**Kick-off: motorised wire pay-off stand**

Our customers cut and strip wire on automatic machines that pull it in jerks. A heavy reel can't follow, so the wire stretches or the cut lengths wander. We need a wheeled, motorised pay-off stand that stands beside the cutter and feeds it evenly. Plan for 200 a year.

**Reels and wire (given)**
- Flanges 450 to 500 mm, overall width 250 to 350 mm, barrel 240 mm or more, up to 100 kg full.
- Bores differ between wire suppliers, and some arrive damaged.
- Soft solid wire of 1.2 to 2 mm; stranded wire up to 5 mm.

**Targets**
- Wire speed 1.8 m/s, down to the last layer.
- At least 2 m of wire in reserve for the jerks.
- Wire tension adjustable over at least 4.5 to 7 N.
- One operator with a hoist changes a reel for another of the same size without tools.
- Floor space at most 1,000 x 850 mm with everything that sticks out; height at most 1,150 mm.
- At most 150 kg without the reel.
- Stays upright at 10 degrees of tilt, loaded or empty.

**The cutter (given)**
- Its feed slips at 300 N. A snag must stop both machines and damage nothing.
- It has a two-wire input that must be closed before it pulls.

**Surroundings**
- Indoors, 5 to 40 °C, sometimes damp. Floors are uneven.
- 230 V single-phase socket, 16 A. Electrical equipment to EN 60204-1, with an emergency stop and no restart by itself.

**Making it**
We are a general machine builder with the usual machining, sheet-metal, fabrication, finishing and assembly shops. Outside firms can cast, forge, mould, extrude, heat-treat and plate for us, and catalogue parts are easy to get.

---

**Turning a reel whose bore I can't trust**

A spindle is the usual answer, but the bores differ and some are damaged, and someone has to thread a shaft through 100 kg. It also needs more torque. A full reel acts at its rim like about 56 kg. At the 2.38 m/s² I want there, that is 133 N, or 31 Nm at a spindle. At a roller of 90 mm under the rim it is only 6 Nm. So the reel lies with both flanges on two parallel rollers, one driven, and its bore doesn't matter.

The idler's axle drops into open slots in two cradle plates. In the outer slots, 313 mm from the drive shaft, flanges of 450 to 500 mm touch 35 to 32 degrees from the vertical. An inner pair at 239 mm takes smaller flanges; a 460 mm reel touches there at 26 degrees.

Grip is the risk. At 25 degrees each roller carries 981 / (2 cos 25°) = 541 N at rest. Starting or stopping takes load off the drive roller: ½[(981 + 133 sin 25°) / cos 25° − 133 / tan 25°] = 430 N. With friction of 0.5 on rubber, which I must test, that holds 215 N against the 133 N needed.

The drive roller is two steel wheels, each with a vulcanised NBR tyre 5 mm thick and 50 mm long. They slide along 100 mm keys to suit the reel's width and are held by set screws. Beside each tyre an acetal disc with a cone 16 mm deep leads the flange in and stops the reel walking sideways.

**Motor**

A bevel gearmotor of 750 W gives 700 rpm and 9.7 Nm at a 30 mm hollow shaft, so it sits straight on the drive shaft. A belt would let the motor tuck in closer, but adds pulleys, a tensioner and guards. The price is 166 mm of motor behind the deck, which the floor limit allows. A torque arm with a rubber bush stops it turning.

At 65 Hz the tyres run at 4.29 m/s. The worst reel, a 500 mm flange on its 240 mm barrel, then gives 4.29 x 240 / 500 = 2.06 m/s of wire.

The hollow shaft sets the drive shaft at 30 mm. With a narrow reel, 327 N on each rim at 199 mm from the bearing gives 28 MPa at the keyway (2,290 mm³). Flange bearings of size 206 suit it.

**Two metres of wire in a short column**

A swinging arm with 600 mm of travel sweeps about 600 mm of floor; beside a 500 mm reel that makes 1,100 mm, over the limit. A vertical dancer with one loop needs 1,000 mm of stroke, and with its sheaves stands some 1,400 mm high. Two lower sheaves make four strands, so 600 mm of stroke stores 2.4 m. The stack is then deck 118, gap 14, sheave 124, stroke 600, gap 20, sheave 124: 1,000 mm.

The dancer's own weight sets the tension. With an aluminium carriage the moving parts weigh about 1.65 kg, so 16 N / 4 = 4 N. Each pair of steel discs adds 1.3 N, and three pairs make 7.9 N.

A laser sensor reads the dancer's height, and the inverter turns that into speed: 0 Hz at 12 mm, 65 Hz at 570 mm. At 1.8 m/s the worst reel needs 57 Hz, with the dancer at about 500 mm. The ramp of 1.8 s for 65 Hz can stop it in 1.57 s, over ½ x 1.8 x 1.57 = 1.4 m of wire; the loops have room for 2.0 m, so the motor can follow the dancer down.

**When the wire snags or breaks**

A snag at 300 N lifts the dancer with 4 x 300 = 1,200 N. A switch at 582 mm stops the stand and opens the cutter's input. If the pull goes on, a buffer on the carriage meets a post that hangs on the upper sheaves' axle. The strands pull that axle down as hard as the post pushes it up, so these cancel but for a moment of 1,200 N x 50 mm = 60 Nm on the column's front. An 8 mm brace from wall to wall takes it. The axle's 12 mm seat sees about 28.5 Nm / 169 mm³ = 170 MPa, which drawn free-cutting steel stands.

The same 300 N pulls at the reel, and an empty one weighs only about 10 kg, or 98 N: a caught wire end can lift it off its rollers. The pull also leans at least 46 degrees toward the column. About the drive roller's tyre it acts at 219 mm or more against the weight's 100 mm, so it can drag out any 460 mm reel under 300 x 219 / 100 = 657 N, or about 67 kg. That is for a reel free to turn. While the motor brakes it, the wire pulls along the edge of a full winding, 440 mm from that tyre's contact, and 300 x 440 / 100 = 1,320 N can drag out even a full reel. The stand needs a hold-down that opens by hand and also holds the reel sideways, whose strength has to be worked out.

A broken wire drops the heaviest dancer with 31.6 N x 0.6 m = 19 J on a 50 mm rubber buffer. I expect it to give 9 mm, which leaves the sheaves 5 mm above the deck.

The emergency stop opens the run signal and the cutter's input at once and cuts the inverter's mains 3 s later. The longest ramp is 1.8 s, so the inverter brakes the reel first. The stop relay only pulls in with the selector off, so nothing restarts by itself.

**Making 200 a year**

That is too few for press tools or castings, so the frame is laser-cut, bent, sawn and welded. The deck is a 3 mm folded pan with 15 mm flat bars welded under it, where screws need thread. It weighs 36 kg; a solid 15 mm plate weighs 55 kg and would bring the stand to about 144 kg, with little left of the 150. The column is 2 mm sheet, welded before powder coating, with a screwed back cover.

The cradle plates are 12 mm steel, enough for M10 threads; holes smaller than the thickness are drilled. Three chromed 25 mm tie bars hold them 526 mm apart. Shafts are ground C45; the sheaves' axles and spacers are turned from free-cutting bar.

The sheaves, 1,000 a year, are turned from acetal with groove, bearing seat and clip groove in one chucking, so they run true. The seat is 0.10 mm tight, because acetal grows faster than the bearing; I estimate 0.01 mm is left at 40 °C in damp air, and a circlip backs it up. Tolerance and creep can use up that 0.01 mm, so a warm, damp running trial must show whether the seat has to be tighter. The groove's radius of 2.5 mm fits the 5 mm wire.

Rail, bearings, castors, gearmotor, buffers and all electrical units are bought.

**Putting it together**

Castors and foot go under the deck first. The cradle is built round the drive roller and screwed down by its angles, then the gearmotor slides on. The column follows with its rail, carriage and stops, then the sheaves, keepers, wire guide and sensor. The inverter and switchgear go in through the open back. After wiring and the earth test the cover closes it, and the idler drops in last.

**Check against the brief**

Mass, floor space, height and reel change are judged here without the guard, the hold-down and the stronger castors.

- Speed: met, 2.06 m/s at the worst barrel.
- Reserve: met, 2.4 m over the stroke and 2.28 m between the switches.
- Tension: not shown. The dancer's weight gives 4 to 7.9 N in steps of 1.3 N, but the sheaves' friction and the bending of a 2 mm wire add to that at the cutter; both must be worked out and measured.
- Reel sizes: met; the wheels set from 240 to 360 mm.
- Reel change: met for the same size; the wire's end threads along the grooves under the keeper rods. A new width needs a hexagon key.
- Floor space: met, 904 mm with the castors' pedals turned outwards, by 764 mm over shaft end and motor. Height: met, 1,023 mm to the stop button.
- Mass: met, about 125 kg by adding up the pieces.
- Tilt: met on paper, to be tested. Loaded, the centre of gravity lies about 350 mm up and 140 mm inside the back wheels, so it tips near 22 degrees. Empty, the centre is about 250 mm up and 120 mm inside, so it tips a little later.
- Snag: missed; both machines stop, but no reel, not even a full one, is surely held in place yet; the 1,200 N load is to be tested, and so is a pull of 300 N at an empty reel under its hold-down.
- Supply: met, a 750 W motor behind a 10 A breaker. EN 60204-1 is to be tested.
- Surroundings: missed on uneven floors, where a levelling foot steadies the stand but one castor may carry more than its rating. Damp is to be tested, since the ground shafts are only oiled. Heat is open too: the inverter and brake resistor share the column, so its inside must be measured in a 40 °C room against their ratings.

Weak spots; I accept all but the castors, the wire's set and the open nips:

- A 500 mm reel put in the inner slots touches at only 24 degrees and clears a tie bar by 4.4 mm, so it belongs in the outer ones.
- On an uneven floor one castor may carry about 140 kg, over its rated 130; all four must be a stronger type, rated for the load with guard and hold-down fitted, and pass a load test before the first delivery.
- The idler's end caps are glued, though the collars keep them on the tube.
- A 2 mm wire bends by 2 % over the 96 mm grooves and takes a set, which the cutter must straighten. Whether the customers' cutters can is still to be asked; if not, the sheaves must be larger.
- The nips between the reel and its rollers have no guard. They need one that opens by hand and then stops the motor; a risk assessment must settle before the first delivery whether it stays locked for the 1.8 s of braking.

The model that follows has no guard, hold-down or stronger castors yet. All three hold up its release. Mass, floor space and height must be added up again with them, and a reel change without tools must be tried.

design.py (build123d, millimetres) builds the pieces and their assembly, and ends with product, the parts list, where each made piece names the folder of its shop programs. Its other words: bodies: what moves as one, the first standing still; joins: how the copies of a body hold; joints: a tree, each at 0 in the pose drawn; stops: copies that meet at the end of a range; couples: gears, screws, belts and cables; cables: drawn only; order: each copy with the way it comes from, and how far; show: about six seconds of the product at work; carries: the load of its use; yearly: how many are made in a year; spec: the ratings, loads, sizes and flows of such a product. Part 1 of 3:

FILE: design.py
"""Shaftless wire pay-off stand: a reel driven at its rims, and a vertical dancer that sets its speed."""
import math
from functools import cache

from build123d import *


THIN, THICK, STOUT, RELIEF = 2, 3, 5, 3  # the three sheets, and the slot beside a bend
BEND_R = {THIN: 2, THICK: 2, STOUT: 5}  # inside
EDGE = 0.5  # chamfer on turned ends
PITCH = {3: 0.5, 4: 0.7, 5: 0.8, 6: 1, 8: 1.25, 10: 1.5, 12: 1.75}
CLEAR = {3: 3.4, 4: 4.5, 5: 5.5, 6: 6.6, 8: 9, 10: 11, 12: 13.5}
CLINCH_HOLE, STUD_HOLE = 5.4, 5  # for press-in nuts M4 and studs M5
LOCK = {3: (3.1, 5.6, 1), 4: (4.3, 7, 0.5), 5: (5.3, 9, 0.6), 6: (6.4, 10, 0.7), 8: (8.4, 13, 0.8)}  # lock washers, pressed flat: bore, outside, thickness

# Deck: a folded pan on four wheels
DECK_L, DECK_W, CASTOR_H = 855, 550, 100
BAR_T, BAR_W, BAR_GAP = 15, 90, 6  # flat bars welded under the pan
WIDE_BAR_W, CROSS_BAR_W = 100, 40
DECK_Z = CASTOR_H + BAR_T + THICK
CASTOR_X, CASTOR_Y = 56, 50
CASTOR_PLATE, CASTOR_BOLTS = (100, 85, 3), (80, 60)  # top plate to EN 12532
WHEEL_D, WHEEL_W, WHEEL_TRAIL, CASTOR_GAP, PEDAL_PIN = 75, 32, 36, 39, (-51, -20)
CASTORS = [(x, y) for y in (CASTOR_Y, DECK_W - CASTOR_Y) for x in (CASTOR_X, DECK_L - CASTOR_X)]
FOOT_AT = (160, 80)  # the steadying foot stands further in, so that the castor swings past it when it is raised
FOOT_H, FOOT_NECK, FOOT_BLOCK_W = 98, 18, 25  # its stud turns in a block under the front bar
FOOT_BLOCK_Z, FOOT_LIFT = CASTOR_H - BAR_T, CASTOR_H + BAR_T - FOOT_H

# Cradle; heights above the deck
PLATE_L, PLATE_H, PLATE_T = 530, 210, 12
PLATE_X, SPAN = DECK_L - PLATE_L, DECK_W - 2 * PLATE_T
DRIVE_X, ROLLER_H, SLOTS_X, SLOT_W, TONGUE_H = 421, 97, (660, 734), 31, 165
TIES, TIE_D = [(359, 171), (641, 31), (825, 109)], 25
TIE_TAP = 26
ANGLES_X, ANGLE_L, ANGLE_LEG, ANGLE_T, ANGLE_PITCH, ANGLE_HOLE = (391, 789), 55, 45, 5, 28, 29
UNIT_W, UNIT_BOLTS, UNIT_T, UNIT_H, INSERT_IN, SHAFT_HOLE = 108, 83, 14, 40, 2, 45  # flanged bearing unit UCF206
ROLLER_Z, IDLER_X, MIDDLE = DECK_Z + ROLLER_H, SLOTS_X[0], DECK_W / 2

# Rollers
ROLLER_D, DRIVE_WHEEL_L = 90, 82
TYRE_T, TYRE_L, DISC_SEAT, SHOULDER_D, SHOULDER_T = 5, 50, 91.8, 98, 4  # under the reel's rims
TUBE_WALL, IDLER_L = 3, 460
SHAFT_D, SHAFT_PLAY, SHAFT_FRONT, IDLER_OUT = 30, 0.04, 48, 3
CENTRE = (2.5, 5, 5)  # centre hole: drill, countersink, depth
CAP_D, CAP_FLANGE = 83.8, 3  # the idler's end caps
CAP_Y = MIDDLE - IDLER_L / 2
WHEEL_KEY_L, WHEEL_KEY_IN, MOTOR_KEY_L, KEY_W, KEY_H, KEY_DEPTH, KEY_PLAY = 100, 22, 50, 8, 7, 4, 0.3  # DIN 6885
BIG_BEARING, IDLER_SEAT, IDLER_CAP_T, IDLER_LIP = (30, 55, 13), 54.98, 20, 48  # 6006
COLLAR_D, COLLAR_NOSE, COLLAR_STEP, COLLAR_L = 46, 37, 3, CAP_Y - PLATE_T - 1
DISC_D, DISC_T = 140, 30
DISC_BORE, DISC_HOLE, DISC_GAP, DISC_LEAD, DISC_LAND = 92, 8.2, 1, 16, 102  # a cone toward the reel

# Reel
REEL_D, REEL_W, REEL_Y, REEL_FLANGE, REEL_BORE, REEL_BUSH, WINDING_D, REEL_TURN = 460, 308, 137, 24, 56, 63, 424, 19
REEL_RINGS, REEL_RIBS, REEL_BOLTS = (112, 133, 166, 222), 32, 96
BARREL_D = 240
REEL_X = (DRIVE_X + IDLER_X) / 2
REEL_Z = ROLLER_Z + math.sqrt((REEL_D + ROLLER_D) ** 2 - (IDLER_X - DRIVE_X) ** 2) / 2

# Gearmotor on the drive shaft, lying along the far plate; 2 m/s of wire at 33 Hz from a full reel, at 58 Hz from the barrel
GEARBOX_D, GEARBOX_W, GEARBOX_BOLTS, GEARBOX_TAP, MOTOR_OFF = 100, 84, 54, 14, 110
HOLLOW_D, HOLLOW_IN, HOLLOW_OUT = 45, 4, 12  # its hollow shaft stands out on both sides
ARM_T, ARM_D, ARM_HOLE, ARM_EYE, ARM_EYE_D = 8, 96, 50, (40, 90), 34  # torque arm
ARM_BUSH, ARM_SEAT, POST_D, POST_BORE = (8.2, 16, 16), 15.97, 20, 8.5
CABLE_X, CABLE_H, CLIP_R, CLIP_HOLE, CLIP_T, CLIPS_AT = 510, 28, 6, 14, 1.5, (368, 120)  # the motor's cable runs down and along the plate
CABLE_TURN_X = PLATE_X - 40  # the last clip leads it straight past the plate's edge before it turns to the column
GEARBOX_Y = DECK_W + UNIT_H + 2 + HOLLOW_IN
MOTOR_Y, POST_L = GEARBOX_Y + GEARBOX_W / 2, GEARBOX_Y - (ARM_T + ARM_BUSH[2]) / 2 - DECK_W
POST_AT = (DRIVE_X + ARM_EYE[0], ROLLER_H + ARM_EYE[1])

# Column; its features are placed by x, y and z of the whole stand
COLUMN_X, COLUMN_Y, COLUMN_W, COLUMN_D, TOP_Z = 36, 370, 195, 170, 989
SLOPE, SLOPE_RUN, FOOT_T, FOOT_EAR, FOOT_SCREWS_Y = 20, 72, 6, 22, (390, 505)
LIP, COVER_INSET, COVER_SCREWS_Z = 20, 12, (160, 425, 690, 955)  # back cover
COLUMN_Z, COLUMN_RIGHT, COLUMN_BACK, INSIDE_Y = DECK_Z + FOOT_T, COLUMN_X + COLUMN_W, COLUMN_Y + COLUMN_D, COLUMN_Y + THIN
CONTROLS_X, SWITCH_Y, LAMP_RUN, PANEL_HOLE, LEGEND_T = (86, 181), 467, 33, 22.3, 0.8  # IEC 60947-5-1 panel holes
INVERTER_AT, INVERTER_HOLES = (162, 687), (112, 166)
DIN_AT, DIN_HOLES, SUPPLY_AT, SUPPLY_HOLES, EARTH_AT = (145, 537), 112, (170, 422), 55, (214, 140)
EARTH_BAR_AT, EARTH_BAR_HOLES = (219, 494), 64
WALL_EARTH, COVER_EARTH, DECK_EARTH = (460, 310), (170, 380), (150, 515)
MODULES = {"breaker": (114, 36), "contactor": (151, 36), "relay": (182, 22.5)}  # middle and width
RESISTOR_AT, RESISTOR_HOLES = (133, 450), 128
GLANDS_Y, GLANDS_Z, SOCKET_Z, SOCKET_HOLE, SENSOR_GLAND_AT = 478, (165, 210), 255, 16.2, (405, 795)

# Dancer
DANCER_X, UPPER_Z, LOWER_Z, STROKE = 71, 938, 194, 600
RAIL_Z, RAIL_L, RAIL_PITCH, RAIL_HOLES, RAIL_H, BLOCK_H, BLOCK_HOLES = 501, 740, 60, 13, 15, 28, 26  # profile rail, size 15
BRACE_W, BRACE_T = 40, 8  # from wall to wall behind the upper axle
STRIP_W, STRIP_T, STRIP_Z = 25, 6, (130, UPPER_Z - BRACE_W / 2)  # backs the rail inside the column
RAIL_CLEAR = 4.8  # ISO 273 coarse: the rail is bolted through, so its screws take up its error of pitch
CARRIAGE_W, CARRIAGE_T, CARRIAGE_TOP, SINK_D = 60, 40, 36, 18  # behind the lower sheaves
BUFFER_H, LOWER_BUFFER, UPPER_BUFFER = 30, (50, 10, 28), (30, 8, 20)  # diameter, stud and its length: for a fall of 19 J, and a snag of 1200 N
STOP_W, STOP_TOP, STOP_BORE, STOP_SEAT = 30, 20, 20, 19.9  # the upper stop hangs on the axle behind the sheaves
WEIGHT_D, WEIGHT_T, WEIGHT_AT, WEIGHT_TAP = 60, 12, (332, 162), 20  # 4 N in the wire bare, and 1.3 N more for each pair, on a screw of 40, 65 or 90
CARRIAGE_Y, CARRIAGE_Z = COLUMN_Y - BLOCK_H, (DECK_Z + BUFFER_H, LOWER_Z + CARRIAGE_TOP)
CARRIAGE_X, BUFFER_AT = (DANCER_X - CARRIAGE_W / 2, DANCER_X + CARRIAGE_W / 2), (DANCER_X, CARRIAGE_Y - CARRIAGE_T / 2)
SHEAVE_D, SHEAVE_W, SHEAVE_PITCH, GROOVE_D, GROOVE_R, GROOVE_FLANK = 124, 17, 18, 96, 2.5, 20
BEARING, SHEAVE_SEAT, SHEAVE_LIP, CLIP_GROOVE = (12, 28, 8), 27.9, 23, (29.4, 1.3)  # 6001 and DIN 472
UPPER_Y = [290 - k * SHEAVE_PITCH for k in range(3)]
LOWER_Y = [y - SHEAVE_PITCH / 2 for y in UPPER_Y[:2]]
AXLE_D, AXLE_SEAT, AXLE_STEP, ROOT_TAP, TIP_TAP, SPACER_D, SPACER_BORE = 25, 11.98, 6, 12, 16, 16, 12.2
SPACER_L, LONG_SPACER_L = SHEAVE_PITCH - BEARING[2], 28
UPPER_END, LOWER_END = UPPER_Y[-1] - BEARING[2] / 2 - LONG_SPACER_L, LOWER_Y[-1] - BEARING[2] / 2 - SPACER_L
KEEPER_R, KEEPER_W, KEEPER_T, KEEPER_SPREAD = 66, 16, 6, 43  # the rods pass 1 from the sheaves' rims

# Side guard, with the height sensor and the two limit switches inside it
GUARD_X, GUARD_Y, GUARD_Z, GUARD_SCREWS_Z = -11, (332, 428), (126, 806), (170, 465, 760)
SENSOR_AT, SENSOR_SIZE, SENSOR_PLUG = (20, 352), (28, 20, 32), (-21, -4, 10)
SENSOR_HOLES, LENS_BACK = 20, 5
SHELF_X, SHELF_Y, SHELF_Z, SHELF_LEG = 3, (338, 376, 420), 780, 22
SHELF_SCREWS = [(y, SHELF_Z - 13) for y in (387, 409)]
FLAG_X, FLAG_Y, FLAG_Z, FLAG_TAB, VANE_Z = 8, (302, 338, 366, 421), 162, 42, (130, 158)  # the sensor's target
FLAG_TAPS = [(y, LOWER_Z) for y in (310, 324)]
LIMIT_Y, LIMIT_D, LIMIT_L, LIMIT_GAP, TRIPS = 412, 12, 50, 2.5, (12, 582)  # they switch at these heights of the dancer
LIMITS_AT = [(LIMIT_Y, edge + trip) for edge, trip in zip(VANE_Z, TRIPS)]

# Wire guide
GUIDE_X, GUIDE_W, GUIDE_Z, GUIDE_DROP, GUIDE_SCREWS_Z = 210, 32, 892, 106, (804, 866)
GUIDE_Y, UPRIGHT_X, UPRIGHT_PITCH, UPRIGHT_L = UPPER_Y[0] + 2, 204, 34, 100
FORK_X, FORK_W, FORK_H, FORK_CUT, LYING_X, LYING_H = (194, 240), 68, 33, 16, 231, 23
ROLL_D, SPINDLE_WASHER = 16, (6.4, 12, 1.6)
ROLL_BORE, ROLL_SEAT, BUSH_L, BUSH_OUT, SPINDLE_D, SPINDLE_TAP = 12, 12.96, 10, 0.5, 9.94, 12
LYING_L, UPRIGHT_Z = FORK_W - 2 * THIN, GUIDE_Z + THIN
UPRIGHTS = [(UPRIGHT_X, GUIDE_Y + side * UPRIGHT_PITCH / 2) for side in (-1, 1)]

FRONT, BACK, LEFT, RIGHT, DOWN = Rot(90, 0, 0), Rot(-90, 0, 0), Rot(0, -90, 0), Rot(0, 90, 0), Rot(180, 0, 0)  # where a piece's z points
LOW, CORNER = (Align.CENTER, Align.CENTER, Align.MIN), Align.MIN
CUT = Mode.SUBTRACT


def grid(x, y, across, along=0):
    """Two points, or four, about a middle."""
    return [(x + i * across / 2, y + j * along / 2) for i in (-1, 1) for j in ((-1, 1) if along else (0,))]


CASTOR_TAPS = [p for castor in CASTORS for p in grid(*castor, *CASTOR_BOLTS)]
ANGLE_TAPS = [p for y in (PLATE_T + ANGLE_HOLE, DECK_W - PLATE_T - ANGLE_HOLE) for x in ANGLES_X for p in grid(x, y, ANGLE_PITCH)]
PLATE_TAPS = [p for x in ANGLES_X for p in grid(x, ANGLE_HOLE, ANGLE_PITCH)]
FOOT_TAPS = [(x, y) for x in (COLUMN_X - FOOT_EAR / 2, COLUMN_RIGHT + FOOT_EAR / 2) for y in FOOT_SCREWS_Y]
CLIPS = [Pos(x, DECK_W, DECK_Z + h) * BACK * Rot(0, 0, turn) for x, h, turn in ((CLIPS_AT[0], CABLE_H, 0), (CABLE_X, CLIPS_AT[1], -90))]
CLIP_SCREWS = [clip * Pos(0, CLIP_HOLE) for clip in CLIPS]
RAIL_BOLTS = [(DANCER_X, RAIL_Z + (k - RAIL_HOLES // 2) * RAIL_PITCH) for k in range(RAIL_HOLES)]
COVER_TAPS = [(x, z) for x in (COLUMN_X + COVER_INSET, COLUMN_RIGHT - COVER_INSET) for z in COVER_SCREWS_Z]
GUARD_TAPS = [(GUARD_Y[1] + LIP / 2, z) for z in GUARD_SCREWS_Z]
EARTH_BAR_TAPS = [(x, y) for y, x in grid(*EARTH_BAR_AT[::-1], EARTH_BAR_HOLES)]
GEAR_HOLES = grid(*INVERTER_AT, *INVERTER_HOLES) + grid(*DIN_AT, DIN_HOLES)
SWITCHES = [Pos(x, SWITCH_Y, TOP_Z) for x in CONTROLS_X]
LAMPS = [Pos(x, COLUMN_Y + SLOPE_RUN, TOP_Z) * Rot(SLOPE, 0, 0) * Pos(0, LAMP_RUN - SLOPE_RUN / math.cos(math.radians(SLOPE)), 0) for x in CONTROLS_X]
COLUMN_ORIGIN = Pos(COLUMN_X, COLUMN_Y, COLUMN_Z)


def facing(turn, level, points):
    """Places at these points of an upright or level face, with z along the turn."""
    if turn in (FRONT, BACK):
        return [Pos(x, level, z) * turn for x, z in points]
    if turn in (LEFT, RIGHT):
        return [Pos(level, y, z) * turn for y, z in points]
    return [Pos(x, y, level) * turn for x, y in points]


def turned(*profile):
    with BuildPart() as body:
        with BuildSketch(Plane.XZ):
            Polygon(*profile, align=None)
        revolve(axis=Axis.Z)
    return body.part


def folded(t, *middle):
    """The section of a bent sheet along its middle line."""
    with BuildSketch() as section:
        with BuildLine():
            FilletPolyline(*middle, radius=BEND_R[t] + t / 2)
        trace(line_width=t)
    return section.sketch


def tapped(d, depth):
    """A blind thread, with three pitches of core hole and the drill's point under it."""
    core, floor = (d - PITCH[d]) / 2, -depth - 3 * PITCH[d]
    return turned((0, 0), (d / 2, 0), (d / 2, -depth), (core, -depth), (core, floor), (0, floor - 0.6 * core))


def pierce(d, places, depth=THIN, origin=Pos()):
    """Holes that go in at these places, in the piece being built."""
    with Locations(*[origin.inverse() * place for place in places]):
        Cylinder(d / 2, 2 * depth + 0.2, mode=CUT)


# ---- Deck

def make_deck():
    h, edge, out = THICK / 2, -BAR_T - THICK, BEND_R[THICK] + THICK
    with BuildPart() as deck:
        with BuildSketch(Plane.YZ):
            add(folded(THICK, (h, edge), (h, -h), (DECK_W - h, -h), (DECK_W - h, edge)))
        extrude(amount=DECK_L)
        with Locations((0, DECK_W / 2), (DECK_L, DECK_W / 2)):
            Box(2 * out, DECK_W - 2 * out, 2 * THICK, mode=CUT)  # bend reliefs
        with BuildSketch(Plane.XZ.offset(-out - RELIEF)):
            add(folded(THICK, (h, edge), (h, -h), (DECK_L - h, -h), (DECK_L - h, edge)))
        extrude(amount=2 * (out + RELIEF) - DECK_W)
        for d, points in ((8, ANGLE_TAPS + FOOT_TAPS), (10, [BUFFER_AT]), (5, [DECK_EARTH])):
            pierce(CLEAR[d], facing(Rot(), 0, points), THICK)
    return deck.part


BARS = {  # corner, length and width
    "front": (BAR_GAP, BAR_GAP, DECK_L - 2 * BAR_GAP, BAR_W),
    "back": (BAR_GAP, DECK_W - BAR_GAP - BAR_W, DECK_L - 2 * BAR_GAP, BAR_W),
    "wide": (BAR_GAP, BAR_GAP + BAR_W, WIDE_BAR_W, DECK_W - 2 * (BAR_GAP + BAR_W)),
    "cross": (FOOT_TAPS[-1][0] - CROSS_BAR_W / 2, BAR_GAP + BAR_W, CROSS_BAR_W, DECK_W - 2 * (BAR_GAP + BAR_W)),
}


def bar(name):
    x0, y0, length, width = BARS[name]
    with BuildPart() as flat:
        Box(length, width, BAR_T, align=CORNER)
        for d, points in ((8, CASTOR_TAPS + ANGLE_TAPS + FOOT_TAPS), (10, [BUFFER_AT]), (5, [DECK_EARTH]), (12, [FOOT_AT])):
            with Locations(*[(x - x0, y - y0) for x, y in points]):
                Cylinder(d / 2, BAR_T, align=LOW, mode=CUT)
    return flat.part


def make_front_bar():
    return bar("front")


def make_back_bar():
    return bar("back")


def make_wide_bar():
    return bar("wide")


def make_cross_bar():
    return bar("cross")


def make_foot_block():
    with BuildPart() as block:
        Box(CROSS_BAR_W, FOOT_BLOCK_W, BAR_T, align=LOW)
        Hole(10 / 2)
    return block.part


# ---- Cradle

def cradle_plate(more_holes):
    tongue = SLOTS_X[1] - SLOTS_X[0] - SLOT_W
    with BuildPart() as plate:
        with BuildSketch() as outline:
            Rectangle(PLATE_L, PLATE_H, align=CORNER)
            with Locations((-PLATE_X, 0)):
                with Locations(*[(x, PLATE_H) for x in SLOTS_X]):
                    SlotCenterToCenter(2 * (PLATE_H - ROLLER_H) - SLOT_W + SHAFT_D - SHAFT_PLAY, SLOT_W, rotation=90, mode=CUT)
                with Locations((sum(SLOTS_X) / 2, TONGUE_H - tongue / 2)):
                    Rectangle(tongue + 2, PLATE_H, align=(Align.CENTER, Align.MIN), mode=CUT)
                    Circle(tongue / 2)
            fillet(outline.vertices().group_by(Axis.Y)[-1], 4)
            holes = [(SHAFT_HOLE, [(DRIVE_X, ROLLER_H)]), (CLEAR[12], TIES), (10, grid(DRIVE_X, ROLLER_H, UNIT_BOLTS, UNIT_BOLTS)), (8, PLATE_TAPS)]
            for d, points in holes + more_holes:
                with Locations(*[(x - PLATE_X, z) for x, z in points]):
                    Circle(d / 2, mode=CUT)
        extrude(amount=PLATE_T)
    return plate.part


def make_near_plate():
    return cradle_plate([])


def make_far_plate():
    return cradle_plate([(8, [POST_AT]), (5, [(place.position.X, place.position.Z - DECK_Z) for place in CLIP_SCREWS])])


@cache
def make_angle():
    with BuildPart() as angle:
        with BuildSketch(Plane.YZ):
            Rectangle(ANGLE_LEG, ANGLE_T, align=CORNER)
            Rectangle(ANGLE_T, ANGLE_LEG, align=CORNER)
        extrude(amount=ANGLE_L / 2, both=True)
        for turn in (Rot(), BACK):
            pierce(CLEAR[8], facing(turn, 0, grid(0, ANGLE_HOLE, ANGLE_PITCH)), ANGLE_T)
    return angle.part


def stud(d, length, thread, depth):
    """A round bar with a thread in each end."""
    with BuildPart() as rod:
        Cylinder(d / 2, length, align=LOW)
        chamfer(rod.edges().filter_by(GeomType.CIRCLE), EDGE)
        with Locations(DOWN, Pos(0, 0, length)):
            add(tapped(thread, depth), mode=CUT)
    return rod.part


@cache
def make_tie_bar():
    return stud(TIE_D, SPAN, 12, TIE_TAP)


# ---- Rollers; their z runs from front to back

def make_idler_tube():
    with BuildPart() as tube:
        Cylinder(ROLLER_D / 2, IDLER_L - 2 * CAP_FLANGE)
        Hole(ROLLER_D / 2 - TUBE_WALL)
    return tube.part


def shaft_line(front, back):
    r = (SHAFT_D - SHAFT_PLAY) / 2
    return [(r - EDGE, front), (r, front + EDGE), (r, back - EDGE), (r - EDGE, back)]


def shaft(front, back):
    """A plain bar, ground between centres."""
    with BuildPart() as rod:
        add(turned((0, front), *shaft_line(front, back), (0, back)))
        with Locations(Pos(0, 0, front) * DOWN, Pos(0, 0, back)):
            CounterSinkHole(CENTRE[0] / 2, CENTRE[1] / 2, CENTRE[2], 90)
    return rod.part


DRIVE_ENDS, IDLER_ENDS = (-SHAFT_FRONT, GEARBOX_Y + GEARBOX_W + HOLLOW_OUT), (-IDLER_OUT, DECK_W + IDLER_OUT)
DISCS_Y = (REEL_Y - DISC_GAP - DISC_T, REEL_Y + REEL_W + DISC_GAP + DISC_T)
KEYS_Y = {WHEEL_KEY_L: [DISCS_Y[0] + WHEEL_KEY_IN, DISCS_Y[1] - WHEEL_KEY_IN], MOTOR_KEY_L: [MOTOR_Y]}
KEY_FLOOR = SHAFT_D / 2 - KEY_DEPTH
KEY_TOP = KEY_FLOOR + KEY_H


def make_drive_shaft():
    with BuildPart() as drive:
        add(shaft(*DRIVE_ENDS))
        with BuildSketch(Plane.XZ.offset(KEY_FLOOR)):
            for length, places in KEYS_Y.items():
                with Locations(*[(0, y) for y in places]):
                    SlotOverall(length, KEY_W, rotation=90)
        extrude(amount=KEY_H, mode=CUT)
    return drive.part


def make_idler_axle():
    return shaft(*IDLER_ENDS)


TYRE_SEAT = ROLLER_D - 2 * TYRE_T

WHEEL_SCREWS = [Pos(0, 0, (DISC_T - DISC_LEAD) / 2) * turn for turn in (FRONT, RIGHT)]  # on the key and on the shaft; their ends drive the disc
WHEEL_LINE = [(TYRE_SEAT / 2 - EDGE, DRIVE_WHEEL_L), (TYRE_SEAT / 2, DRIVE_WHEEL_L - EDGE), (TYRE_SEAT / 2, DISC_T), (DISC_SEAT / 2, DISC_T), (DISC_SEAT / 2, 0), (SHOULDER_D / 2, 0)]


def wheel_blank():
    with BuildPart() as blank:
        add(turned((0, DRIVE_WHEEL_L), *WHEEL_LINE, (SHOULDER_D / 2, -SHOULDER_T), (0, -SHOULDER_T)))
        chamfer(blank.edges().group_by(Axis.Z)[0], EDGE)
    return blank.part

def keyway(length):
    Box(KEY_W, KEY_TOP + KEY_PLAY, 2 * length, align=(Align.CENTER, Align.MAX, Align.CENTER), mode=CUT)


@cache
def make_drive_wheel():
    """Carries the tyre for one rim of the reel, and a guide disc against its shoulder."""
    with BuildPart() as wheel:
        add(wheel_blank())
        Hole(SHAFT_D / 2)
        keyway(DRIVE_WHEEL_L)
        with Locations(*WHEEL_SCREWS):
            Cylinder(8 / 2, ROLLER_D, align=LOW, mode=CUT)
    return wheel.part


def make_drive_tyre():
    return ring(TYRE_SEAT, ROLLER_D, TYRE_L)


@cache
def make_idler_cap():
    with BuildPart() as cap:
        Cylinder(ROLLER_D / 2, CAP_FLANGE, align=LOW)
        Cylinder(CAP_D / 2, IDLER_CAP_T, align=LOW)
        with Locations(DOWN):
            CounterBoreHole(IDLER_LIP / 2, IDLER_SEAT / 2, BIG_BEARING[2])
    return cap.part


@cache
def make_idler_collar():
    r, bore = COLLAR_D / 2, SHAFT_D / 2
    with BuildPart() as collar:
        add(turned((bore, 0), (COLLAR_NOSE / 2, 0), (COLLAR_NOSE / 2, -COLLAR_STEP), (r, -COLLAR_STEP), (r, -COLLAR_L), (bore, -COLLAR_L)))
        with Locations(Pos(0, 0, -COLLAR_L / 2) * FRONT):
            Cylinder(8 / 2, COLLAR_D, align=LOW, mode=CUT)
    return collar.part


@cache
def make_guide_disc():
    """Its cone leads in a reel that is lowered up to 20 aside."""
    bore, r = DISC_BORE / 2, DISC_D / 2
    with BuildPart() as disc:
        add(turned((bore, 0), (r, 0), (r, DISC_T - DISC_LEAD), (DISC_LAND / 2, DISC_T), (bore, DISC_T)))
        with Locations(*WHEEL_SCREWS):
            Cylinder(DISC_HOLE / 2, DISC_D, align=LOW, mode=CUT)
    return disc.part


# ---- Motor mount

def make_torque_arm():
    """About the drive shaft, which carries the gearmotor; the arm only keeps it from turning."""
    with BuildPart() as arm:
        with BuildSketch():
            Circle(ARM_D / 2)
            SlotCenterPoint(Vector(ARM_EYE) / 2, ARM_EYE, ARM_EYE_D)
            fillet([corner for corner in vertices().sort_by_distance((0, 0))[:3] if corner.Y > 1], 15)
            Circle(ARM_HOLE / 2, mode=CUT)
            with Locations(ARM_EYE):
                Circle(ARM_SEAT / 2, mode=CUT)
            with GridLocations(GEARBOX_BOLTS, GEARBOX_BOLTS, 2, 2):
                Circle(CLEAR[6] / 2, mode=CUT)
        extrude(amount=ARM_T)
    return arm.part


def make_motor_post():
    return ring(POST_BORE, POST_D, POST_L)


# ---- Column, about its front left corner

def column_line(inset):
    """Front, slope and top, so far inside the outer faces."""
    h, slope = TOP_Z - COLUMN_Z, math.radians(SLOPE)
    brow = h - SLOPE_RUN * math.tan(slope) - inset * math.tan(math.pi / 4 - slope / 2)
    return [(inset, 0), (inset, brow), (SLOPE_RUN + inset * math.tan(slope / 2), h - inset), (COLUMN_D, h - inset)]


def make_column_front():
    holes = {RAIL_CLEAR: RAIL_BOLTS, CLEAR[4]: GEAR_HOLES, CLEAR[3]: grid(*SUPPLY_AT, SUPPLY_HOLES), STUD_HOLE: [EARTH_AT], CLEAR[6]: [(GUIDE_X, z) for z in GUIDE_SCREWS_Z], CLEAR[8]: [(DANCER_X, UPPER_Z)]}
    with BuildPart() as front:
        with BuildSketch(Plane.YZ):
            add(folded(THIN, *column_line(THIN / 2)))
        extrude(amount=COLUMN_W)
        for d, points in holes.items():
            pierce(d, facing(FRONT, COLUMN_Y, points), origin=COLUMN_ORIGIN)
        pierce(PANEL_HOLE, SWITCHES + LAMPS, origin=COLUMN_ORIGIN)
        pierce(CLEAR[3], facing(Rot(), TOP_Z, EARTH_BAR_TAPS), origin=COLUMN_ORIGIN)
    return front.part


def column_side(x, way, holes):
    """A wall with a lip for the back cover."""
    middle, back = x + way * THIN / 2, COLUMN_D - THIN / 2
    with BuildPart() as side:
        with BuildSketch():
            add(folded(THIN, (middle, 0), (middle, back), (x + way * LIP, back)))
        extrude(amount=TOP_Z - COLUMN_Z)
        with BuildSketch(Plane.YZ) as outline:
            Polygon(*column_line(THIN), (COLUMN_D, 0), align=None)
            fillet(outline.vertices().sort_by_distance((0, TOP_Z - COLUMN_Z))[:2], BEND_R[THIN])
        extrude(amount=COLUMN_W, mode=Mode.INTERSECT)
        pierce(CLINCH_HOLE, facing(BACK, COLUMN_BACK, COVER_TAPS), origin=COLUMN_ORIGIN)
        for d, points in holes.items():
            pierce(d, facing(LEFT, COLUMN_X + x, points), origin=COLUMN_ORIGIN)
    return side.part


def make_left_wall():
    return column_side(0, 1, {CLINCH_HOLE: GUARD_TAPS + SHELF_SCREWS, 12.5: [SENSOR_GLAND_AT, *LIMITS_AT]})


def make_right_wall():
    return column_side(COLUMN_W, -1, {16.5: [(GLANDS_Y, z) for z in GLANDS_Z], SOCKET_HOLE: [(GLANDS_Y, SOCKET_Z)], STUD_HOLE: [WALL_EARTH]})


def make_column_foot():
    with BuildPart() as foot:
        with BuildSketch():
            with Locations((-FOOT_EAR, 0)):
                RectangleRounded(COLUMN_W + 2 * FOOT_EAR, COLUMN_D, 3, align=CORNER)
        extrude(amount=-FOOT_T)
        pierce(CLEAR[8], facing(Rot(), COLUMN_Z, FOOT_TAPS), FOOT_T, COLUMN_ORIGIN)
        pierce(CLEAR[5], facing(Rot(), COLUMN_Z, [DECK_EARTH]), FOOT_T, COLUMN_ORIGIN)
        pierce(4, facing(Rot(), COLUMN_Z, grid(*RESISTOR_AT, RESISTOR_HOLES)), FOOT_T, COLUMN_ORIGIN)
    return foot.part


def make_rail_strip():
    origin = Pos(DANCER_X, INSIDE_Y, STRIP_Z[0])
    with BuildPart() as strip:
        Box(STRIP_W, STRIP_T, STRIP_Z[1] - STRIP_Z[0], align=(Align.CENTER, Align.MIN, Align.MIN))
        pierce(RAIL_CLEAR, facing(FRONT, INSIDE_Y, RAIL_BOLTS), STRIP_T, origin)
    return strip.part


def make_axle_brace():
    with BuildPart() as brace:
        Box(COLUMN_W - 2 * THIN, BRACE_T, BRACE_W, align=(Align.MIN, Align.MIN, Align.CENTER))
        pierce(CLEAR[8], facing(FRONT, 0, [(DANCER_X - COLUMN_X - THIN, 0)]), BRACE_T)
    return brace.part


def make_back_cover():
    h = TOP_Z - COLUMN_Z
    with BuildPart() as cover:
        with BuildSketch(Plane.XZ.offset(-COLUMN_D)):
            RectangleRounded(COLUMN_W, h, 3, align=CORNER)
            with Locations((COLUMN_W / 2, 150), (COLUMN_W / 2, h - 120)):  # air for the inverter goes in low and out high
                with GridLocations(1, 12, 1, 7):
                    SlotOverall(110, 4, mode=CUT)
        extrude(amount=-THIN)
        pierce(CLEAR[4], facing(BACK, COLUMN_BACK, COVER_TAPS), origin=COLUMN_ORIGIN)
        pierce(STUD_HOLE, facing(BACK, COLUMN_BACK, [COVER_EARTH]), origin=COLUMN_ORIGIN)
    return cover.part


def make_side_guard():
    h, wall = THIN / 2, COLUMN_X - GUARD_X
    depth = GUARD_Y[1] - GUARD_Y[0]
    with BuildPart() as guard:
        with BuildSketch():
            add(folded(THIN, (wall, h), (h, h), (h, depth - h), (wall - h, depth - h), (wall - h, depth + LIP)))
        extrude(amount=GUARD_Z[1] - GUARD_Z[0])
        pierce(CLEAR[4], facing(LEFT, COLUMN_X, GUARD_TAPS), origin=Pos(GUARD_X, GUARD_Y[0], GUARD_Z[0]))
    return guard.part


def make_sensor_shelf():
    origin, h, reach, front = Pos(COLUMN_X, SHELF_Y[1], SHELF_Z), THIN / 2, COLUMN_X - SHELF_X, SHELF_Y[1] - SHELF_Y[0]
    with BuildPart() as shelf:
        with BuildSketch(Plane.XZ):
            add(folded(THIN, (-reach, h), (-h, h), (-h, -SHELF_LEG)))
        extrude(amount=SHELF_Y[1] - SHELF_Y[2])
        with Locations((-reach, -front)):
            Box(reach - BEND_R[THIN] - THIN, front, THIN, align=CORNER)
            Box(reach - 1, front - 2 * RELIEF, THIN, align=CORNER)
        for d, points in ((8, [(SENSOR_AT[0], SENSOR_AT[1] + LENS_BACK)]), (CLEAR[3], grid(*SENSOR_AT, SENSOR_HOLES))):
            pierce(d, facing(Rot(), SHELF_Z, points), origin=origin)
        pierce(CLEAR[4], facing(LEFT, COLUMN_X, SHELF_SCREWS), origin=origin)
    return shelf.part


# ---- Dancer

CARRIAGE_AT, FLAG_AT = Pos(DANCER_X, CARRIAGE_Y, LOWER_Z), Pos(FLAG_X, FLAG_Y[1], FLAG_Z)
WEIGHTS, FLAG_SCREWS = Pos(CARRIAGE_X[1], *WEIGHT_AT) * RIGHT, facing(LEFT, CARRIAGE_X[0], FLAG_TAPS)
BUFFERS = [Pos(*BUFFER_AT, z) for z in (DECK_Z, CARRIAGE_Z[1])]
CARRIAGE_TAPS = [(CARRIAGE_AT.inverse() * place, d, depth) for place, d, depth in ((BUFFERS[1], 8, 22), (WEIGHTS, 8, WEIGHT_TAP), *[(place, 5, 12) for place in FLAG_SCREWS])]


def make_carriage():
    """Carries the lower axle, and meets both buffers with a whole face."""
    with BuildPart() as block:
        with Locations((0, 0, CARRIAGE_TOP)):
            Box(CARRIAGE_W, CARRIAGE_T, CARRIAGE_Z[1] - CARRIAGE_Z[0], align=(Align.CENTER, Align.MAX, Align.MAX))
        pierce(CLEAR[4], facing(BACK, 0, grid(0, 0, BLOCK_HOLES, BLOCK_HOLES)), CARRIAGE_T)
        with Locations(BACK):
            CounterSinkHole(CLEAR[8] / 2, SINK_D / 2, counter_sink_angle=90)
        for place, d, depth in CARRIAGE_TAPS:
            add(place * tapped(d, depth), mode=CUT)
    return block.part


def make_weight():
    return ring(CLEAR[8], WEIGHT_D, WEIGHT_T)


def make_flag():
    """A tab on the carriage, a level target for the sensor, and a vane that passes the limit switches."""
    h, reach, drop = THIN / 2, CARRIAGE_X[0] - FLAG_X, VANE_Z[0] - FLAG_Z
    tab, _, back, tail = (y - FLAG_Y[1] for y in FLAG_Y)
    with BuildPart() as flag:
        with BuildSketch(Plane.XZ):
            add(folded(THIN, (h, drop), (h, -h), (reach - h, -h), (reach - h, FLAG_TAB)))
        extrude(amount=-back)
        with Locations((0, 0, drop)):
            Box(THIN, tail, VANE_Z[1] - VANE_Z[0], align=CORNER)
        with Locations((reach - THIN, tab, BEND_R[THIN])):
            Box(THIN, -tab, FLAG_TAB - BEND_R[THIN], align=CORNER)
        pierce(CLEAR[5], FLAG_SCREWS, origin=FLAG_AT)
    return flag.part


def make_stop_post():
    """Hands a snagged wire's pull straight back to the upper axle."""
    with BuildPart() as post:
        with Locations((0, 0, STOP_TOP)):
            Box(STOP_W, STOP_W, STOP_TOP + UPPER_Z - CARRIAGE_Z[1] - BUFFER_H - STROKE, align=(Align.CENTER, Align.CENTER, Align.MAX))
        pierce(STOP_BORE, [FRONT], STOP_W)
        Cylinder(8 / 2, STOP_TOP, align=LOW, mode=CUT)
    return post.part


def axle_sizes(root, sheaves, end):
    """From the root: the shoulder, and the tip, which stays short so that the end screw clamps the stack."""
    return root - sheaves[0] - BEARING[2] / 2, root - end - 0.5


UPPER_AXLE = *axle_sizes(COLUMN_Y, UPPER_Y, UPPER_END), COLUMN_Y - BUFFER_AT[1] - STOP_W / 2
LOWER_AXLE = axle_sizes(CARRIAGE_Y - CARRIAGE_T, LOWER_Y, LOWER_END)


def axle_line(shoulder, tip, stop=None):
    """From the tip; stop is the shoulder behind the stop post."""
    seat, step, r, body = AXLE_SEAT / 2, SPACER_D / 2, AXLE_D / 2, stop or shoulder - AXLE_STEP
    line = [(seat - EDGE, tip), (seat, tip - EDGE), (seat, shoulder), (step, shoulder), (step, shoulder - AXLE_STEP)]
    if stop:
        line += [(STOP_SEAT / 2, shoulder - AXLE_STEP), (STOP_SEAT / 2, stop)]
    return line + [(r - EDGE, body), (r, body - EDGE)]


def axle(shoulder, tip, stop=None):
    with BuildPart() as pin:
        add(turned((0, tip), *axle_line(shoulder, tip, stop), (AXLE_D / 2, 0), (0, 0)))
        with Locations(DOWN):
            add(tapped(8, ROOT_TAP), mode=CUT)
        with Locations((0, 0, tip)):
            add(tapped(6, TIP_TAP), mode=CUT)
    return pin.part


def make_upper_axle():
    return axle(*UPPER_AXLE)


def make_lower_axle():
    return axle(*LOWER_AXLE)


@cache
def make_sheave():
    seat, flank = BEARING[2] / 2, math.radians(GROOVE_FLANK)
    apex = GROOVE_D / 2 + GROOVE_R - GROOVE_R / math.sin(flank)
    with BuildPart() as sheave:
        Cylinder(SHEAVE_D / 2, SHEAVE_W)
        with BuildSketch(Plane.XZ) as groove:
            Polygon((apex, 0), *[(SHEAVE_D, side * (SHEAVE_D - apex) * math.tan(flank)) for side in (-1, 1)], align=None)
            fillet(groove.vertices().sort_by(Axis.X)[0], GROOVE_R)
        revolve(axis=Axis.Z, mode=CUT)
        with Locations((0, 0, SHEAVE_W / 2)):
            CounterBoreHole(SHEAVE_LIP / 2, SHEAVE_SEAT / 2, SHEAVE_W / 2 + seat)
        with Locations((0, 0, seat)):
            Cylinder(CLIP_GROOVE[0] / 2, CLIP_GROOVE[1], align=LOW, mode=CUT)
    return sheave.part


@cache
def ring(bore, outside, length):
    with BuildPart() as sleeve:
        Cylinder(outside / 2, length, align=LOW)
        Hole(bore / 2)
    return sleeve.part


def make_spacer():
    return ring(SPACER_BORE, SPACER_D, SPACER_L)


def make_long_spacer():
    return ring(SPACER_BORE, SPACER_D, LONG_SPACER_L)


def keeper(*rods):
    with BuildPart() as strip:
        with BuildSketch():
            with Locations((min(0, *rods) - KEEPER_W / 2, 0)):
                RectangleRounded(KEEPER_R * len(rods) + KEEPER_W, KEEPER_W, 5, align=(Align.MIN, Align.CENTER))
            Circle(CLEAR[6] / 2, mode=CUT)
            with Locations(*[(x, 0) for x in rods]):
                Circle(6 / 2, mode=CUT)
        extrude(amount=KEEPER_T)
    return strip.part


@cache
def make_keeper_arm():
    return keeper(KEEPER_R)


def make_keeper_bar():
    return keeper(-KEEPER_R, KEEPER_R)


# ---- Wire guide

def make_guide_bracket():
    origin, h = Pos(GUIDE_X, COLUMN_Y, GUIDE_Z), STOUT / 2
    with BuildPart() as bracket:
        with BuildSketch(Plane.YZ):
            add(folded(STOUT, (-h, -GUIDE_DROP), (-h, -h), (GUIDE_Y - FORK_W / 2 - COLUMN_Y, -h)))
        extrude(amount=GUIDE_W / 2, both=True)
        pierce(CLEAR[6], facing(FRONT, COLUMN_Y, [(GUIDE_X, z) for z in GUIDE_SCREWS_Z]), STOUT, origin)
        pierce(CLEAR[6], facing(Rot(), GUIDE_Z, UPRIGHTS), STOUT, origin)
    return bracket.part


def make_guide_fork():
    origin, h, length = Pos(FORK_X[0], GUIDE_Y, GUIDE_Z), THIN / 2, FORK_X[1] - FORK_X[0]
    with BuildPart() as fork:
        with BuildSketch(Plane.YZ):
            add(folded(THIN, (h - FORK_W / 2, FORK_H), (h - FORK_W / 2, h), (FORK_W / 2 - h, h), (FORK_W / 2 - h, FORK_H)))
        extrude(amount=length)
        with BuildSketch(Plane.XZ):  # the cheeks fall away beside the upright rollers
            Polygon((0, FORK_H - FORK_CUT - 4), (FORK_CUT + 8, FORK_H), (0, FORK_H), align=None)
        extrude(amount=FORK_W, both=True, mode=CUT)
        pierce(CLEAR[6], facing(Rot(), GUIDE_Z, UPRIGHTS), origin=origin)
        pierce(CLEAR[6], facing(FRONT, GUIDE_Y, [(LYING_X, GUIDE_Z + LYING_H)]), FORK_W, origin)
    return fork.part


def roll_length(spindle):
    return spindle - 2 * BUSH_OUT - 0.5


def guide_roller(spindle):
    length = roll_length(spindle)
    with BuildPart() as roller:
        Cylinder(ROLL_D / 2, length, align=LOW)
        chamfer(roller.edges().filter_by(GeomType.CIRCLE), EDGE)
        with Locations(DOWN, Pos(0, 0, length)):
            CounterBoreHole(ROLL_BORE / 2, ROLL_SEAT / 2, BUSH_L - BUSH_OUT)
    return roller.part


@cache
def make_upright_roller():
    return guide_roller(UPRIGHT_L)


def make_lying_roller():
    return guide_roller(LYING_L)


@cache
def make_upright_spindle():
    return stud(SPINDLE_D, UPRIGHT_L, 6, SPINDLE_TAP)


def make_lying_spindle():
    return stud(SPINDLE_D, LYING_L, 6, SPINDLE_TAP)


# ---- Standard parts

CAP_HEAD = {3: 5.5, 4: 7, 5: 8.5, 6: 10, 8: 13, 10: 16}
HEXAGON = {4: (7, 3.2), 5: (8, 4.7), 6: (10, 5.2), 8: (13, 6.8), 10: (16, 8.4), 12: (18, 10.8), 16: (24, 8)}  # across flats, height of the nut
LOCK_NUT_H = {4: 5, 5: 6.2, 6: 7}


def hexagon(flats, height):
    with BuildPart() as prism:
        with BuildSketch():
            RegularPolygon(flats / 2, 6, major_radius=False)
        extrude(amount=height)
    return prism.part

@cache
def screw(head, d, length):
    with BuildPart() as part:
        Cylinder(d / 2, length, align=(Align.CENTER, Align.CENTER, Align.MAX))
        top = {"cap": d, "pan": 0.78 * d}.get(head, 0)
        if head == "cap":
            Cylinder(CAP_HEAD[d] / 2, top, align=LOW)
        elif head == "pan":
            add(turned((0, 0), (0.95 * d, 0), (0.95 * d, 0.45 * top), (0.6 * d, top), (0, top)))
        elif head == "sunk":
            add(turned((0, 0), (1.12 * d, 0), (0, -1.12 * d)))
        if head == "hex":
            add(hexagon(HEXAGON[d][0], 0.63 * d))
        else:
            with Locations((0, 0, top - d / 2)):
                add(hexagon(d / 2 if head in ("set", "pan") else 0.75 * d, d), mode=CUT)
    return part.part


@cache
def nut(d, height=None, flats=None):
    with BuildPart() as part:
        add(hexagon(flats or HEXAGON[d][0], height or HEXAGON[d][1]))
        Hole(d / 2)
    return part.part

@cache
def lock_nut(d):
    """With a nylon ring."""
    flats, height = HEXAGON[d]
    with BuildPart() as part:
        add(nut(d))
        with Locations((0, 0, height)):
            add(ring(d, 0.94 * flats, LOCK_NUT_H[d] - height))
    return part.part


@cache
def make_clinch_nut():
    return turned((2, -0.9), (CLINCH_HOLE / 2, -0.9), (CLINCH_HOLE / 2, 0), (3.95, 0), (3.95, 2), (2, 2))


def race(bearing, outer):
    bore, outside, width = bearing
    between = bore + 0.32 * (outside - bore)
    return ring(between + 0.2, outside, width) if outer else ring(bore, between, width)


@cache
def key(length):
    with BuildPart() as part:
        with BuildSketch():
            SlotOverall(length - 0.2, KEY_W - 0.03, rotation=90)  # h9
        extrude(amount=KEY_H)
    return part.part


@cache
def make_circlip():
    with BuildPart() as clip:
        add(ring(CLIP_GROOVE[0] - 5.8, CLIP_GROOVE[0], 1.2))
        Box(5.4, CLIP_GROOVE[0], 4, align=(Align.CENTER, Align.MAX, Align.CENTER), mode=CUT)
    return clip.part


@cache
def make_bearing_housing():
    with BuildPart() as housing:
        with BuildSketch():
            RectangleRounded(UNIT_W, UNIT_W, (UNIT_W - UNIT_BOLTS) / 2)
        extrude(amount=UNIT_T)
        fillet(housing.edges().group_by(Axis.Z)[-1], 2)
        add(turned((0, UNIT_T), (40, UNIT_T), (37, 31), (30, 31), (29, 27), (0, 27)))
        with Locations((0, 0, UNIT_T)), PolarLocations(42, 4, 45):
            Box(14, 7, 7, align=LOW)  # ribs toward the bolts
        with Locations(Pos(0, 33, 23) * BACK):
            Cylinder(3.5, 9, align=LOW)  # grease nipple
        Hole(20)
        with GridLocations(UNIT_BOLTS, UNIT_BOLTS, 2, 2):
            Hole(6)
    return housing.part


GRUBS = [Pos(0, 0, UNIT_H - 5) * Rot(0, 0, turn) * RIGHT for turn in (30, 150)]


@cache
def make_bearing_insert():
    with BuildPart() as insert:
        add(Pos(0, 0, INSERT_IN) * ring(SHAFT_D, 39.8, UNIT_H - INSERT_IN))
        with Locations(*GRUBS):
            Cylinder(6 / 2, SHAFT_D, align=LOW, mode=CUT)
    return insert.part


@cache
def make_nipple_cap():
    return Pos(0, 42, 23) * BACK * turned((0, 0), (6, 0), (6, 5), (3.5, 9), (0, 9))


AXLE_AT = Pos(-WHEEL_TRAIL, 0, WHEEL_D / 2 - CASTOR_H) * FRONT


@cache
def make_castor_plate():
    length, width, t = CASTOR_PLATE
    with BuildPart() as plate:
        with BuildSketch():
            RectangleRounded(length, width, 6)
            with GridLocations(*CASTOR_BOLTS, 2, 2):
                Circle(CLEAR[8] / 2, mode=CUT)
        extrude(amount=-t)
        add(turned((0, -t), (28, -t), (28, -6.9), (5, -6.9), (5, -14.1), (7.5, -14.1), (7.5, -16), (0, -16)))  # race and king pin
    return plate.part


@cache
def castor_fork(braked):
    half = CASTOR_GAP / 2 + THICK
    with BuildPart() as fork:
        with BuildSketch(Plane.XZ):
            with Locations((-WHEEL_TRAIL, WHEEL_D / 2 - CASTOR_H)):
                Circle(11)
            with Locations((0, -16)):
                Rectangle(56, 9)
            with Locations(PEDAL_PIN if braked else (-28, -20)):
                Circle(5)
            make_hull()
        extrude(amount=half, both=True)
        with Locations((0, 0, -14 - CASTOR_H / 2), (-28 - WHEEL_D, 0, -CASTOR_H / 2)):
            Box(2 * WHEEL_D, CASTOR_GAP, CASTOR_H, mode=CUT)
        add(turned((0, -11.5), (30, -11.5), (28, -7), (0, -7)))
        Cylinder(5.1, 40, mode=CUT)
        with Locations(AXLE_AT):
            Cylinder(4, 2 * half)
            with Locations((0, 0, half), (0, 0, -half - 5)):
                add(hexagon(13, 5))
        if braked:
            with Locations(Pos(PEDAL_PIN[0], 0, PEDAL_PIN[1]) * FRONT):
                Cylinder(2.5, 2 * half + 2)
    return fork.part


@cache
def make_castor_wheel():
    hub, rim = CASTOR_GAP / 2 - 0.2, WHEEL_W / 2 - 1
    side = [(4.1, hub), (9, hub), (9, 10), (23, 10), (23, rim), (27, rim)]
    return AXLE_AT * turned(*side, *[(r, -z) for r, z in side[::-1]])


@cache
def make_castor_tyre():
    with BuildPart() as tyre:
        Cylinder(WHEEL_D / 2, WHEEL_W)
        fillet(tyre.edges().filter_by(GeomType.CIRCLE), 6)
        Hole(27)
    return AXLE_AT * tyre.part


@cache
def make_brake_pedal():
    with BuildPart() as pedal:
        with BuildSketch(Plane.XZ):
            Circle(4)
            with Locations((-28, -2)):
                Circle(1.3)
            make_hull()
            Circle(2.6, mode=CUT)
        extrude(amount=CASTOR_GAP / 2 - 0.4, both=True)
    return Pos(PEDAL_PIN[0], 0, PEDAL_PIN[1]) * pedal.part


def make_steadying_foot():
    with BuildPart() as foot:
        add(turned((0, 0), (24, 0), (27, 3), (27, 14), (23, 14), (22, 8), (5, 10), (5, FOOT_H), (0, FOOT_H)))
        with Locations((0, 0, FOOT_NECK - 8)):
            add(hexagon(16, 8))
    return foot.part


def buffer(d):
    return turned((0, 2), (d / 2, 2), (d / 2, BUFFER_H), (0, BUFFER_H))


def buffer_stud(d, stud, length):
    return turned((0, 2), (d / 2, 2), (d / 2, 0), (stud / 2, 0), (stud / 2, -length), (0, -length))


def rail_section(play):
    w = 7.5 + play
    with BuildSketch(Plane.XZ) as section:
        with Locations((0, -play)):
            Rectangle(2 * w, RAIL_H + 2 * play, align=(Align.CENTER, Align.MIN))
        with Locations((-w - 0.6, 9.5), (w + 0.6, 9.5)):
            Circle(2.4, mode=CUT)  # ball tracks
    return section.sketch


def make_rail():
    with BuildPart() as rail:
        extrude(rail_section(0), amount=RAIL_L / 2, both=True)
        with Locations((0, 0, RAIL_H)), GridLocations(1, RAIL_PITCH, 1, RAIL_HOLES):
            CounterBoreHole(2.25, 3.75, 5.3)
    return rail.part


def make_rail_block():
    with BuildPart() as block:
        with Locations((0, 0, 4.3)):
            Box(34, 39.4, BLOCK_H - 4.3, align=LOW)
            Box(33, 61.4, BLOCK_H - 5.5, align=LOW)
        extrude(rail_section(0.1), amount=40, both=True, mode=CUT)
        with Locations((0, 0, BLOCK_H)), GridLocations(BLOCK_HOLES, BLOCK_HOLES, 2, 2):
            Hole(2, 5)
    return block.part


def make_gearmotor():
    """About the middle of its hollow shaft; a frame 80 motor lies along x. Behind the reel."""
    with BuildPart() as motor:
        add(turned((0, 60), (40, 60), (44, 12), (60, 12), (60, -42), (75, -42), (75, -60), (68, -60), (68, -175), (78, -175), (78, -229), (70, -237), (0, -237)))
        with Locations((0, 0, -117.5)), PolarLocations(72, 36):
            Box(11, 2.8, 115)  # fins
        with Locations((92, 0, -103)):
            Box(64, 98, 98)  # terminal box
        with Locations((100, 0, -54)):
            Cylinder(10, 20, align=LOW)  # its gland
        with Locations((0, 0, -237)), GridLocations(12, 1, 8, 1):
            Box(6, 84, 6, mode=CUT)  # fan grille
    with BuildPart() as unit:
        with BuildSketch(Plane.XZ):
            Circle(GEARBOX_D / 2)
            Rectangle(GEARBOX_D / 2 + 4, GEARBOX_D, align=(Align.MIN, Align.CENTER))
            Circle(HOLLOW_D / 2 + 0.1, mode=CUT)
        extrude(amount=GEARBOX_W / 2, both=True)
        add(Pos(MOTOR_OFF, 0, 0) * LEFT * motor.part)
        pierce(6, facing(FRONT, -GEARBOX_W / 2, grid(0, 0, GEARBOX_BOLTS, GEARBOX_BOLTS)), GEARBOX_TAP)
    return unit.part


HOLLOW_GRUBS = [Pos(0, 0, (GEARBOX_W + HOLLOW_OUT) / 2) * Rot(0, 0, turn) * RIGHT for turn in (210, 330)]


def make_hollow_shaft():
    with BuildPart() as hub:
        with Locations((0, 0, -GEARBOX_W / 2 - HOLLOW_IN)):
            add(ring(SHAFT_D, HOLLOW_D, HOLLOW_IN + GEARBOX_W + HOLLOW_OUT))
        keyway(GEARBOX_W)
        with Locations(*HOLLOW_GRUBS):
            Cylinder(6 / 2, HOLLOW_D, align=LOW, mode=CUT)
    return hub.part


def make_arm_bush():
    bore, outside, length = ARM_BUSH
    return turned((bore / 2, 0), (6, 0), (6, 2), (outside / 2, 2), (outside / 2, length - 2), (6, length - 2), (6, length), (bore / 2, length))


@cache
def make_cable_clip():
    with BuildPart() as clip:
        with BuildSketch(Plane.YZ):
            Rectangle(CLIP_HOLE + CLIP_R, CLIP_T, align=CORNER)
            with Locations((0, CLIP_R)):
                Circle(CLIP_R - 0.2)
                Circle(8 / 2, mode=CUT)
        extrude(amount=6, both=True)
        pierce(CLEAR[5], [Pos(0, CLIP_HOLE)])
    return clip.part


# ---- The reel, as it comes with the wire

def make_reel():
    with BuildPart() as flange:
        Cylinder(REEL_D / 2, REEL_FLANGE, align=LOW)
        fillet(flange.edges().filter_by(GeomType.CIRCLE), 3)
        with BuildSketch():
            for inner, outer in reversed(list(zip(REEL_RINGS, REEL_RINGS[1:]))):
                Circle(outer - 2.5)
                Circle(inner + 2.5, mode=CUT)
            with PolarLocations(REEL_D / 4, REEL_RIBS):
                Rectangle(REEL_D / 2, 5, mode=CUT)
            with PolarLocations(REEL_BOLTS, 6):
                Circle(16.5)
        extrude(amount=14, mode=CUT)
        with BuildSketch():
            Circle(REEL_BUSH / 2)
            with PolarLocations(73, 2, -30):
                SlotOverall(40, 21)  # for the pins of a spindle drive
            with PolarLocations(REEL_BOLTS, 6):
                Circle(5)
        extrude(amount=REEL_FLANGE, mode=CUT)
    with BuildPart() as reel:
        add(flange.part)
        mirror(about=Plane.XY.offset(REEL_W / 2))
        with Locations((0, 0, REEL_FLANGE)):
            add(ring(BARREL_D - 16, BARREL_D, REEL_W - 2 * REEL_FLANGE))
    return reel.part


@cache
def make_reel_bolt():
    end = [(0, 3), (9, 3), (10, 4), (10, 10), (15, 10), (15, 14), (5, 14)]
    return turned(*end, *[(r, REEL_W - z) for r, z in end[::-1]])


def make_winding():
    start, turns = REEL_FLANGE, 65  # the outer layer, with two turns of 2 mm wire to a ridge
    step = (REEL_W - 2 * start) / turns / 2
    return turned((BARREL_D / 2, start), *[(WINDING_D / 2 - 1.2 * (1 - k % 2), start + k * step) for k in range(2 * turns + 1)], (BARREL_D / 2, REEL_W - start))


# ---- Controls and electrical units

@cache
def control_body(collar, barrel):
    return turned((0, collar), (13.5, collar), (14.5, collar - 1), (14.5, 0), (11, 0), (11, -barrel), (0, -barrel))


def make_stop_body():
    with BuildPart() as body:
        add(control_body(9, 14))
        with Locations((0, 0, 9)):
            Hole(9.1, 8)
    return body.part


def make_stop_head():
    return turned((0, 6), (9, 6), (9, 14), (16, 14), (17, 23), (20, 24), (20, 29), (17, 32), (9, 33), (0, 32))


def make_selector_body():
    with BuildPart() as body:
        add(control_body(10, 14))
        with Locations((0, 0, 10)):
            Hole(11.6, 7)
    return body.part


def make_selector_handle():
    with BuildPart() as handle:
        add(turned((0, 3), (11.5, 3), (11.5, 12), (0, 13)))
        with BuildSketch(Plane.XY.offset(11)):
            SlotOverall(26, 9, rotation=100)
        extrude(amount=15, taper=4)
    return handle.part


@cache
def make_lens():
    return turned((0, 7), (14, 7), (14, 14), (12.5, 16), (0, 16.5))


@cache
def make_contact_block():
    with BuildPart() as block:
        with Locations((0, 0, -30)):
            Box(30, 38, 32)
    return block.part


def make_sensor():
    with BuildPart() as sensor:
        Box(*SENSOR_SIZE, align=LOW)
        fillet(sensor.edges().filter_by(Axis.Z), 2)
        with Locations((0, LENS_BACK)):
            Cylinder(3, 2, mode=CUT)  # the lens looks down
        with GridLocations(SENSOR_HOLES, 1, 2, 1):
            Cylinder(1.5, 9, align=LOW, mode=CUT)
    return sensor.part
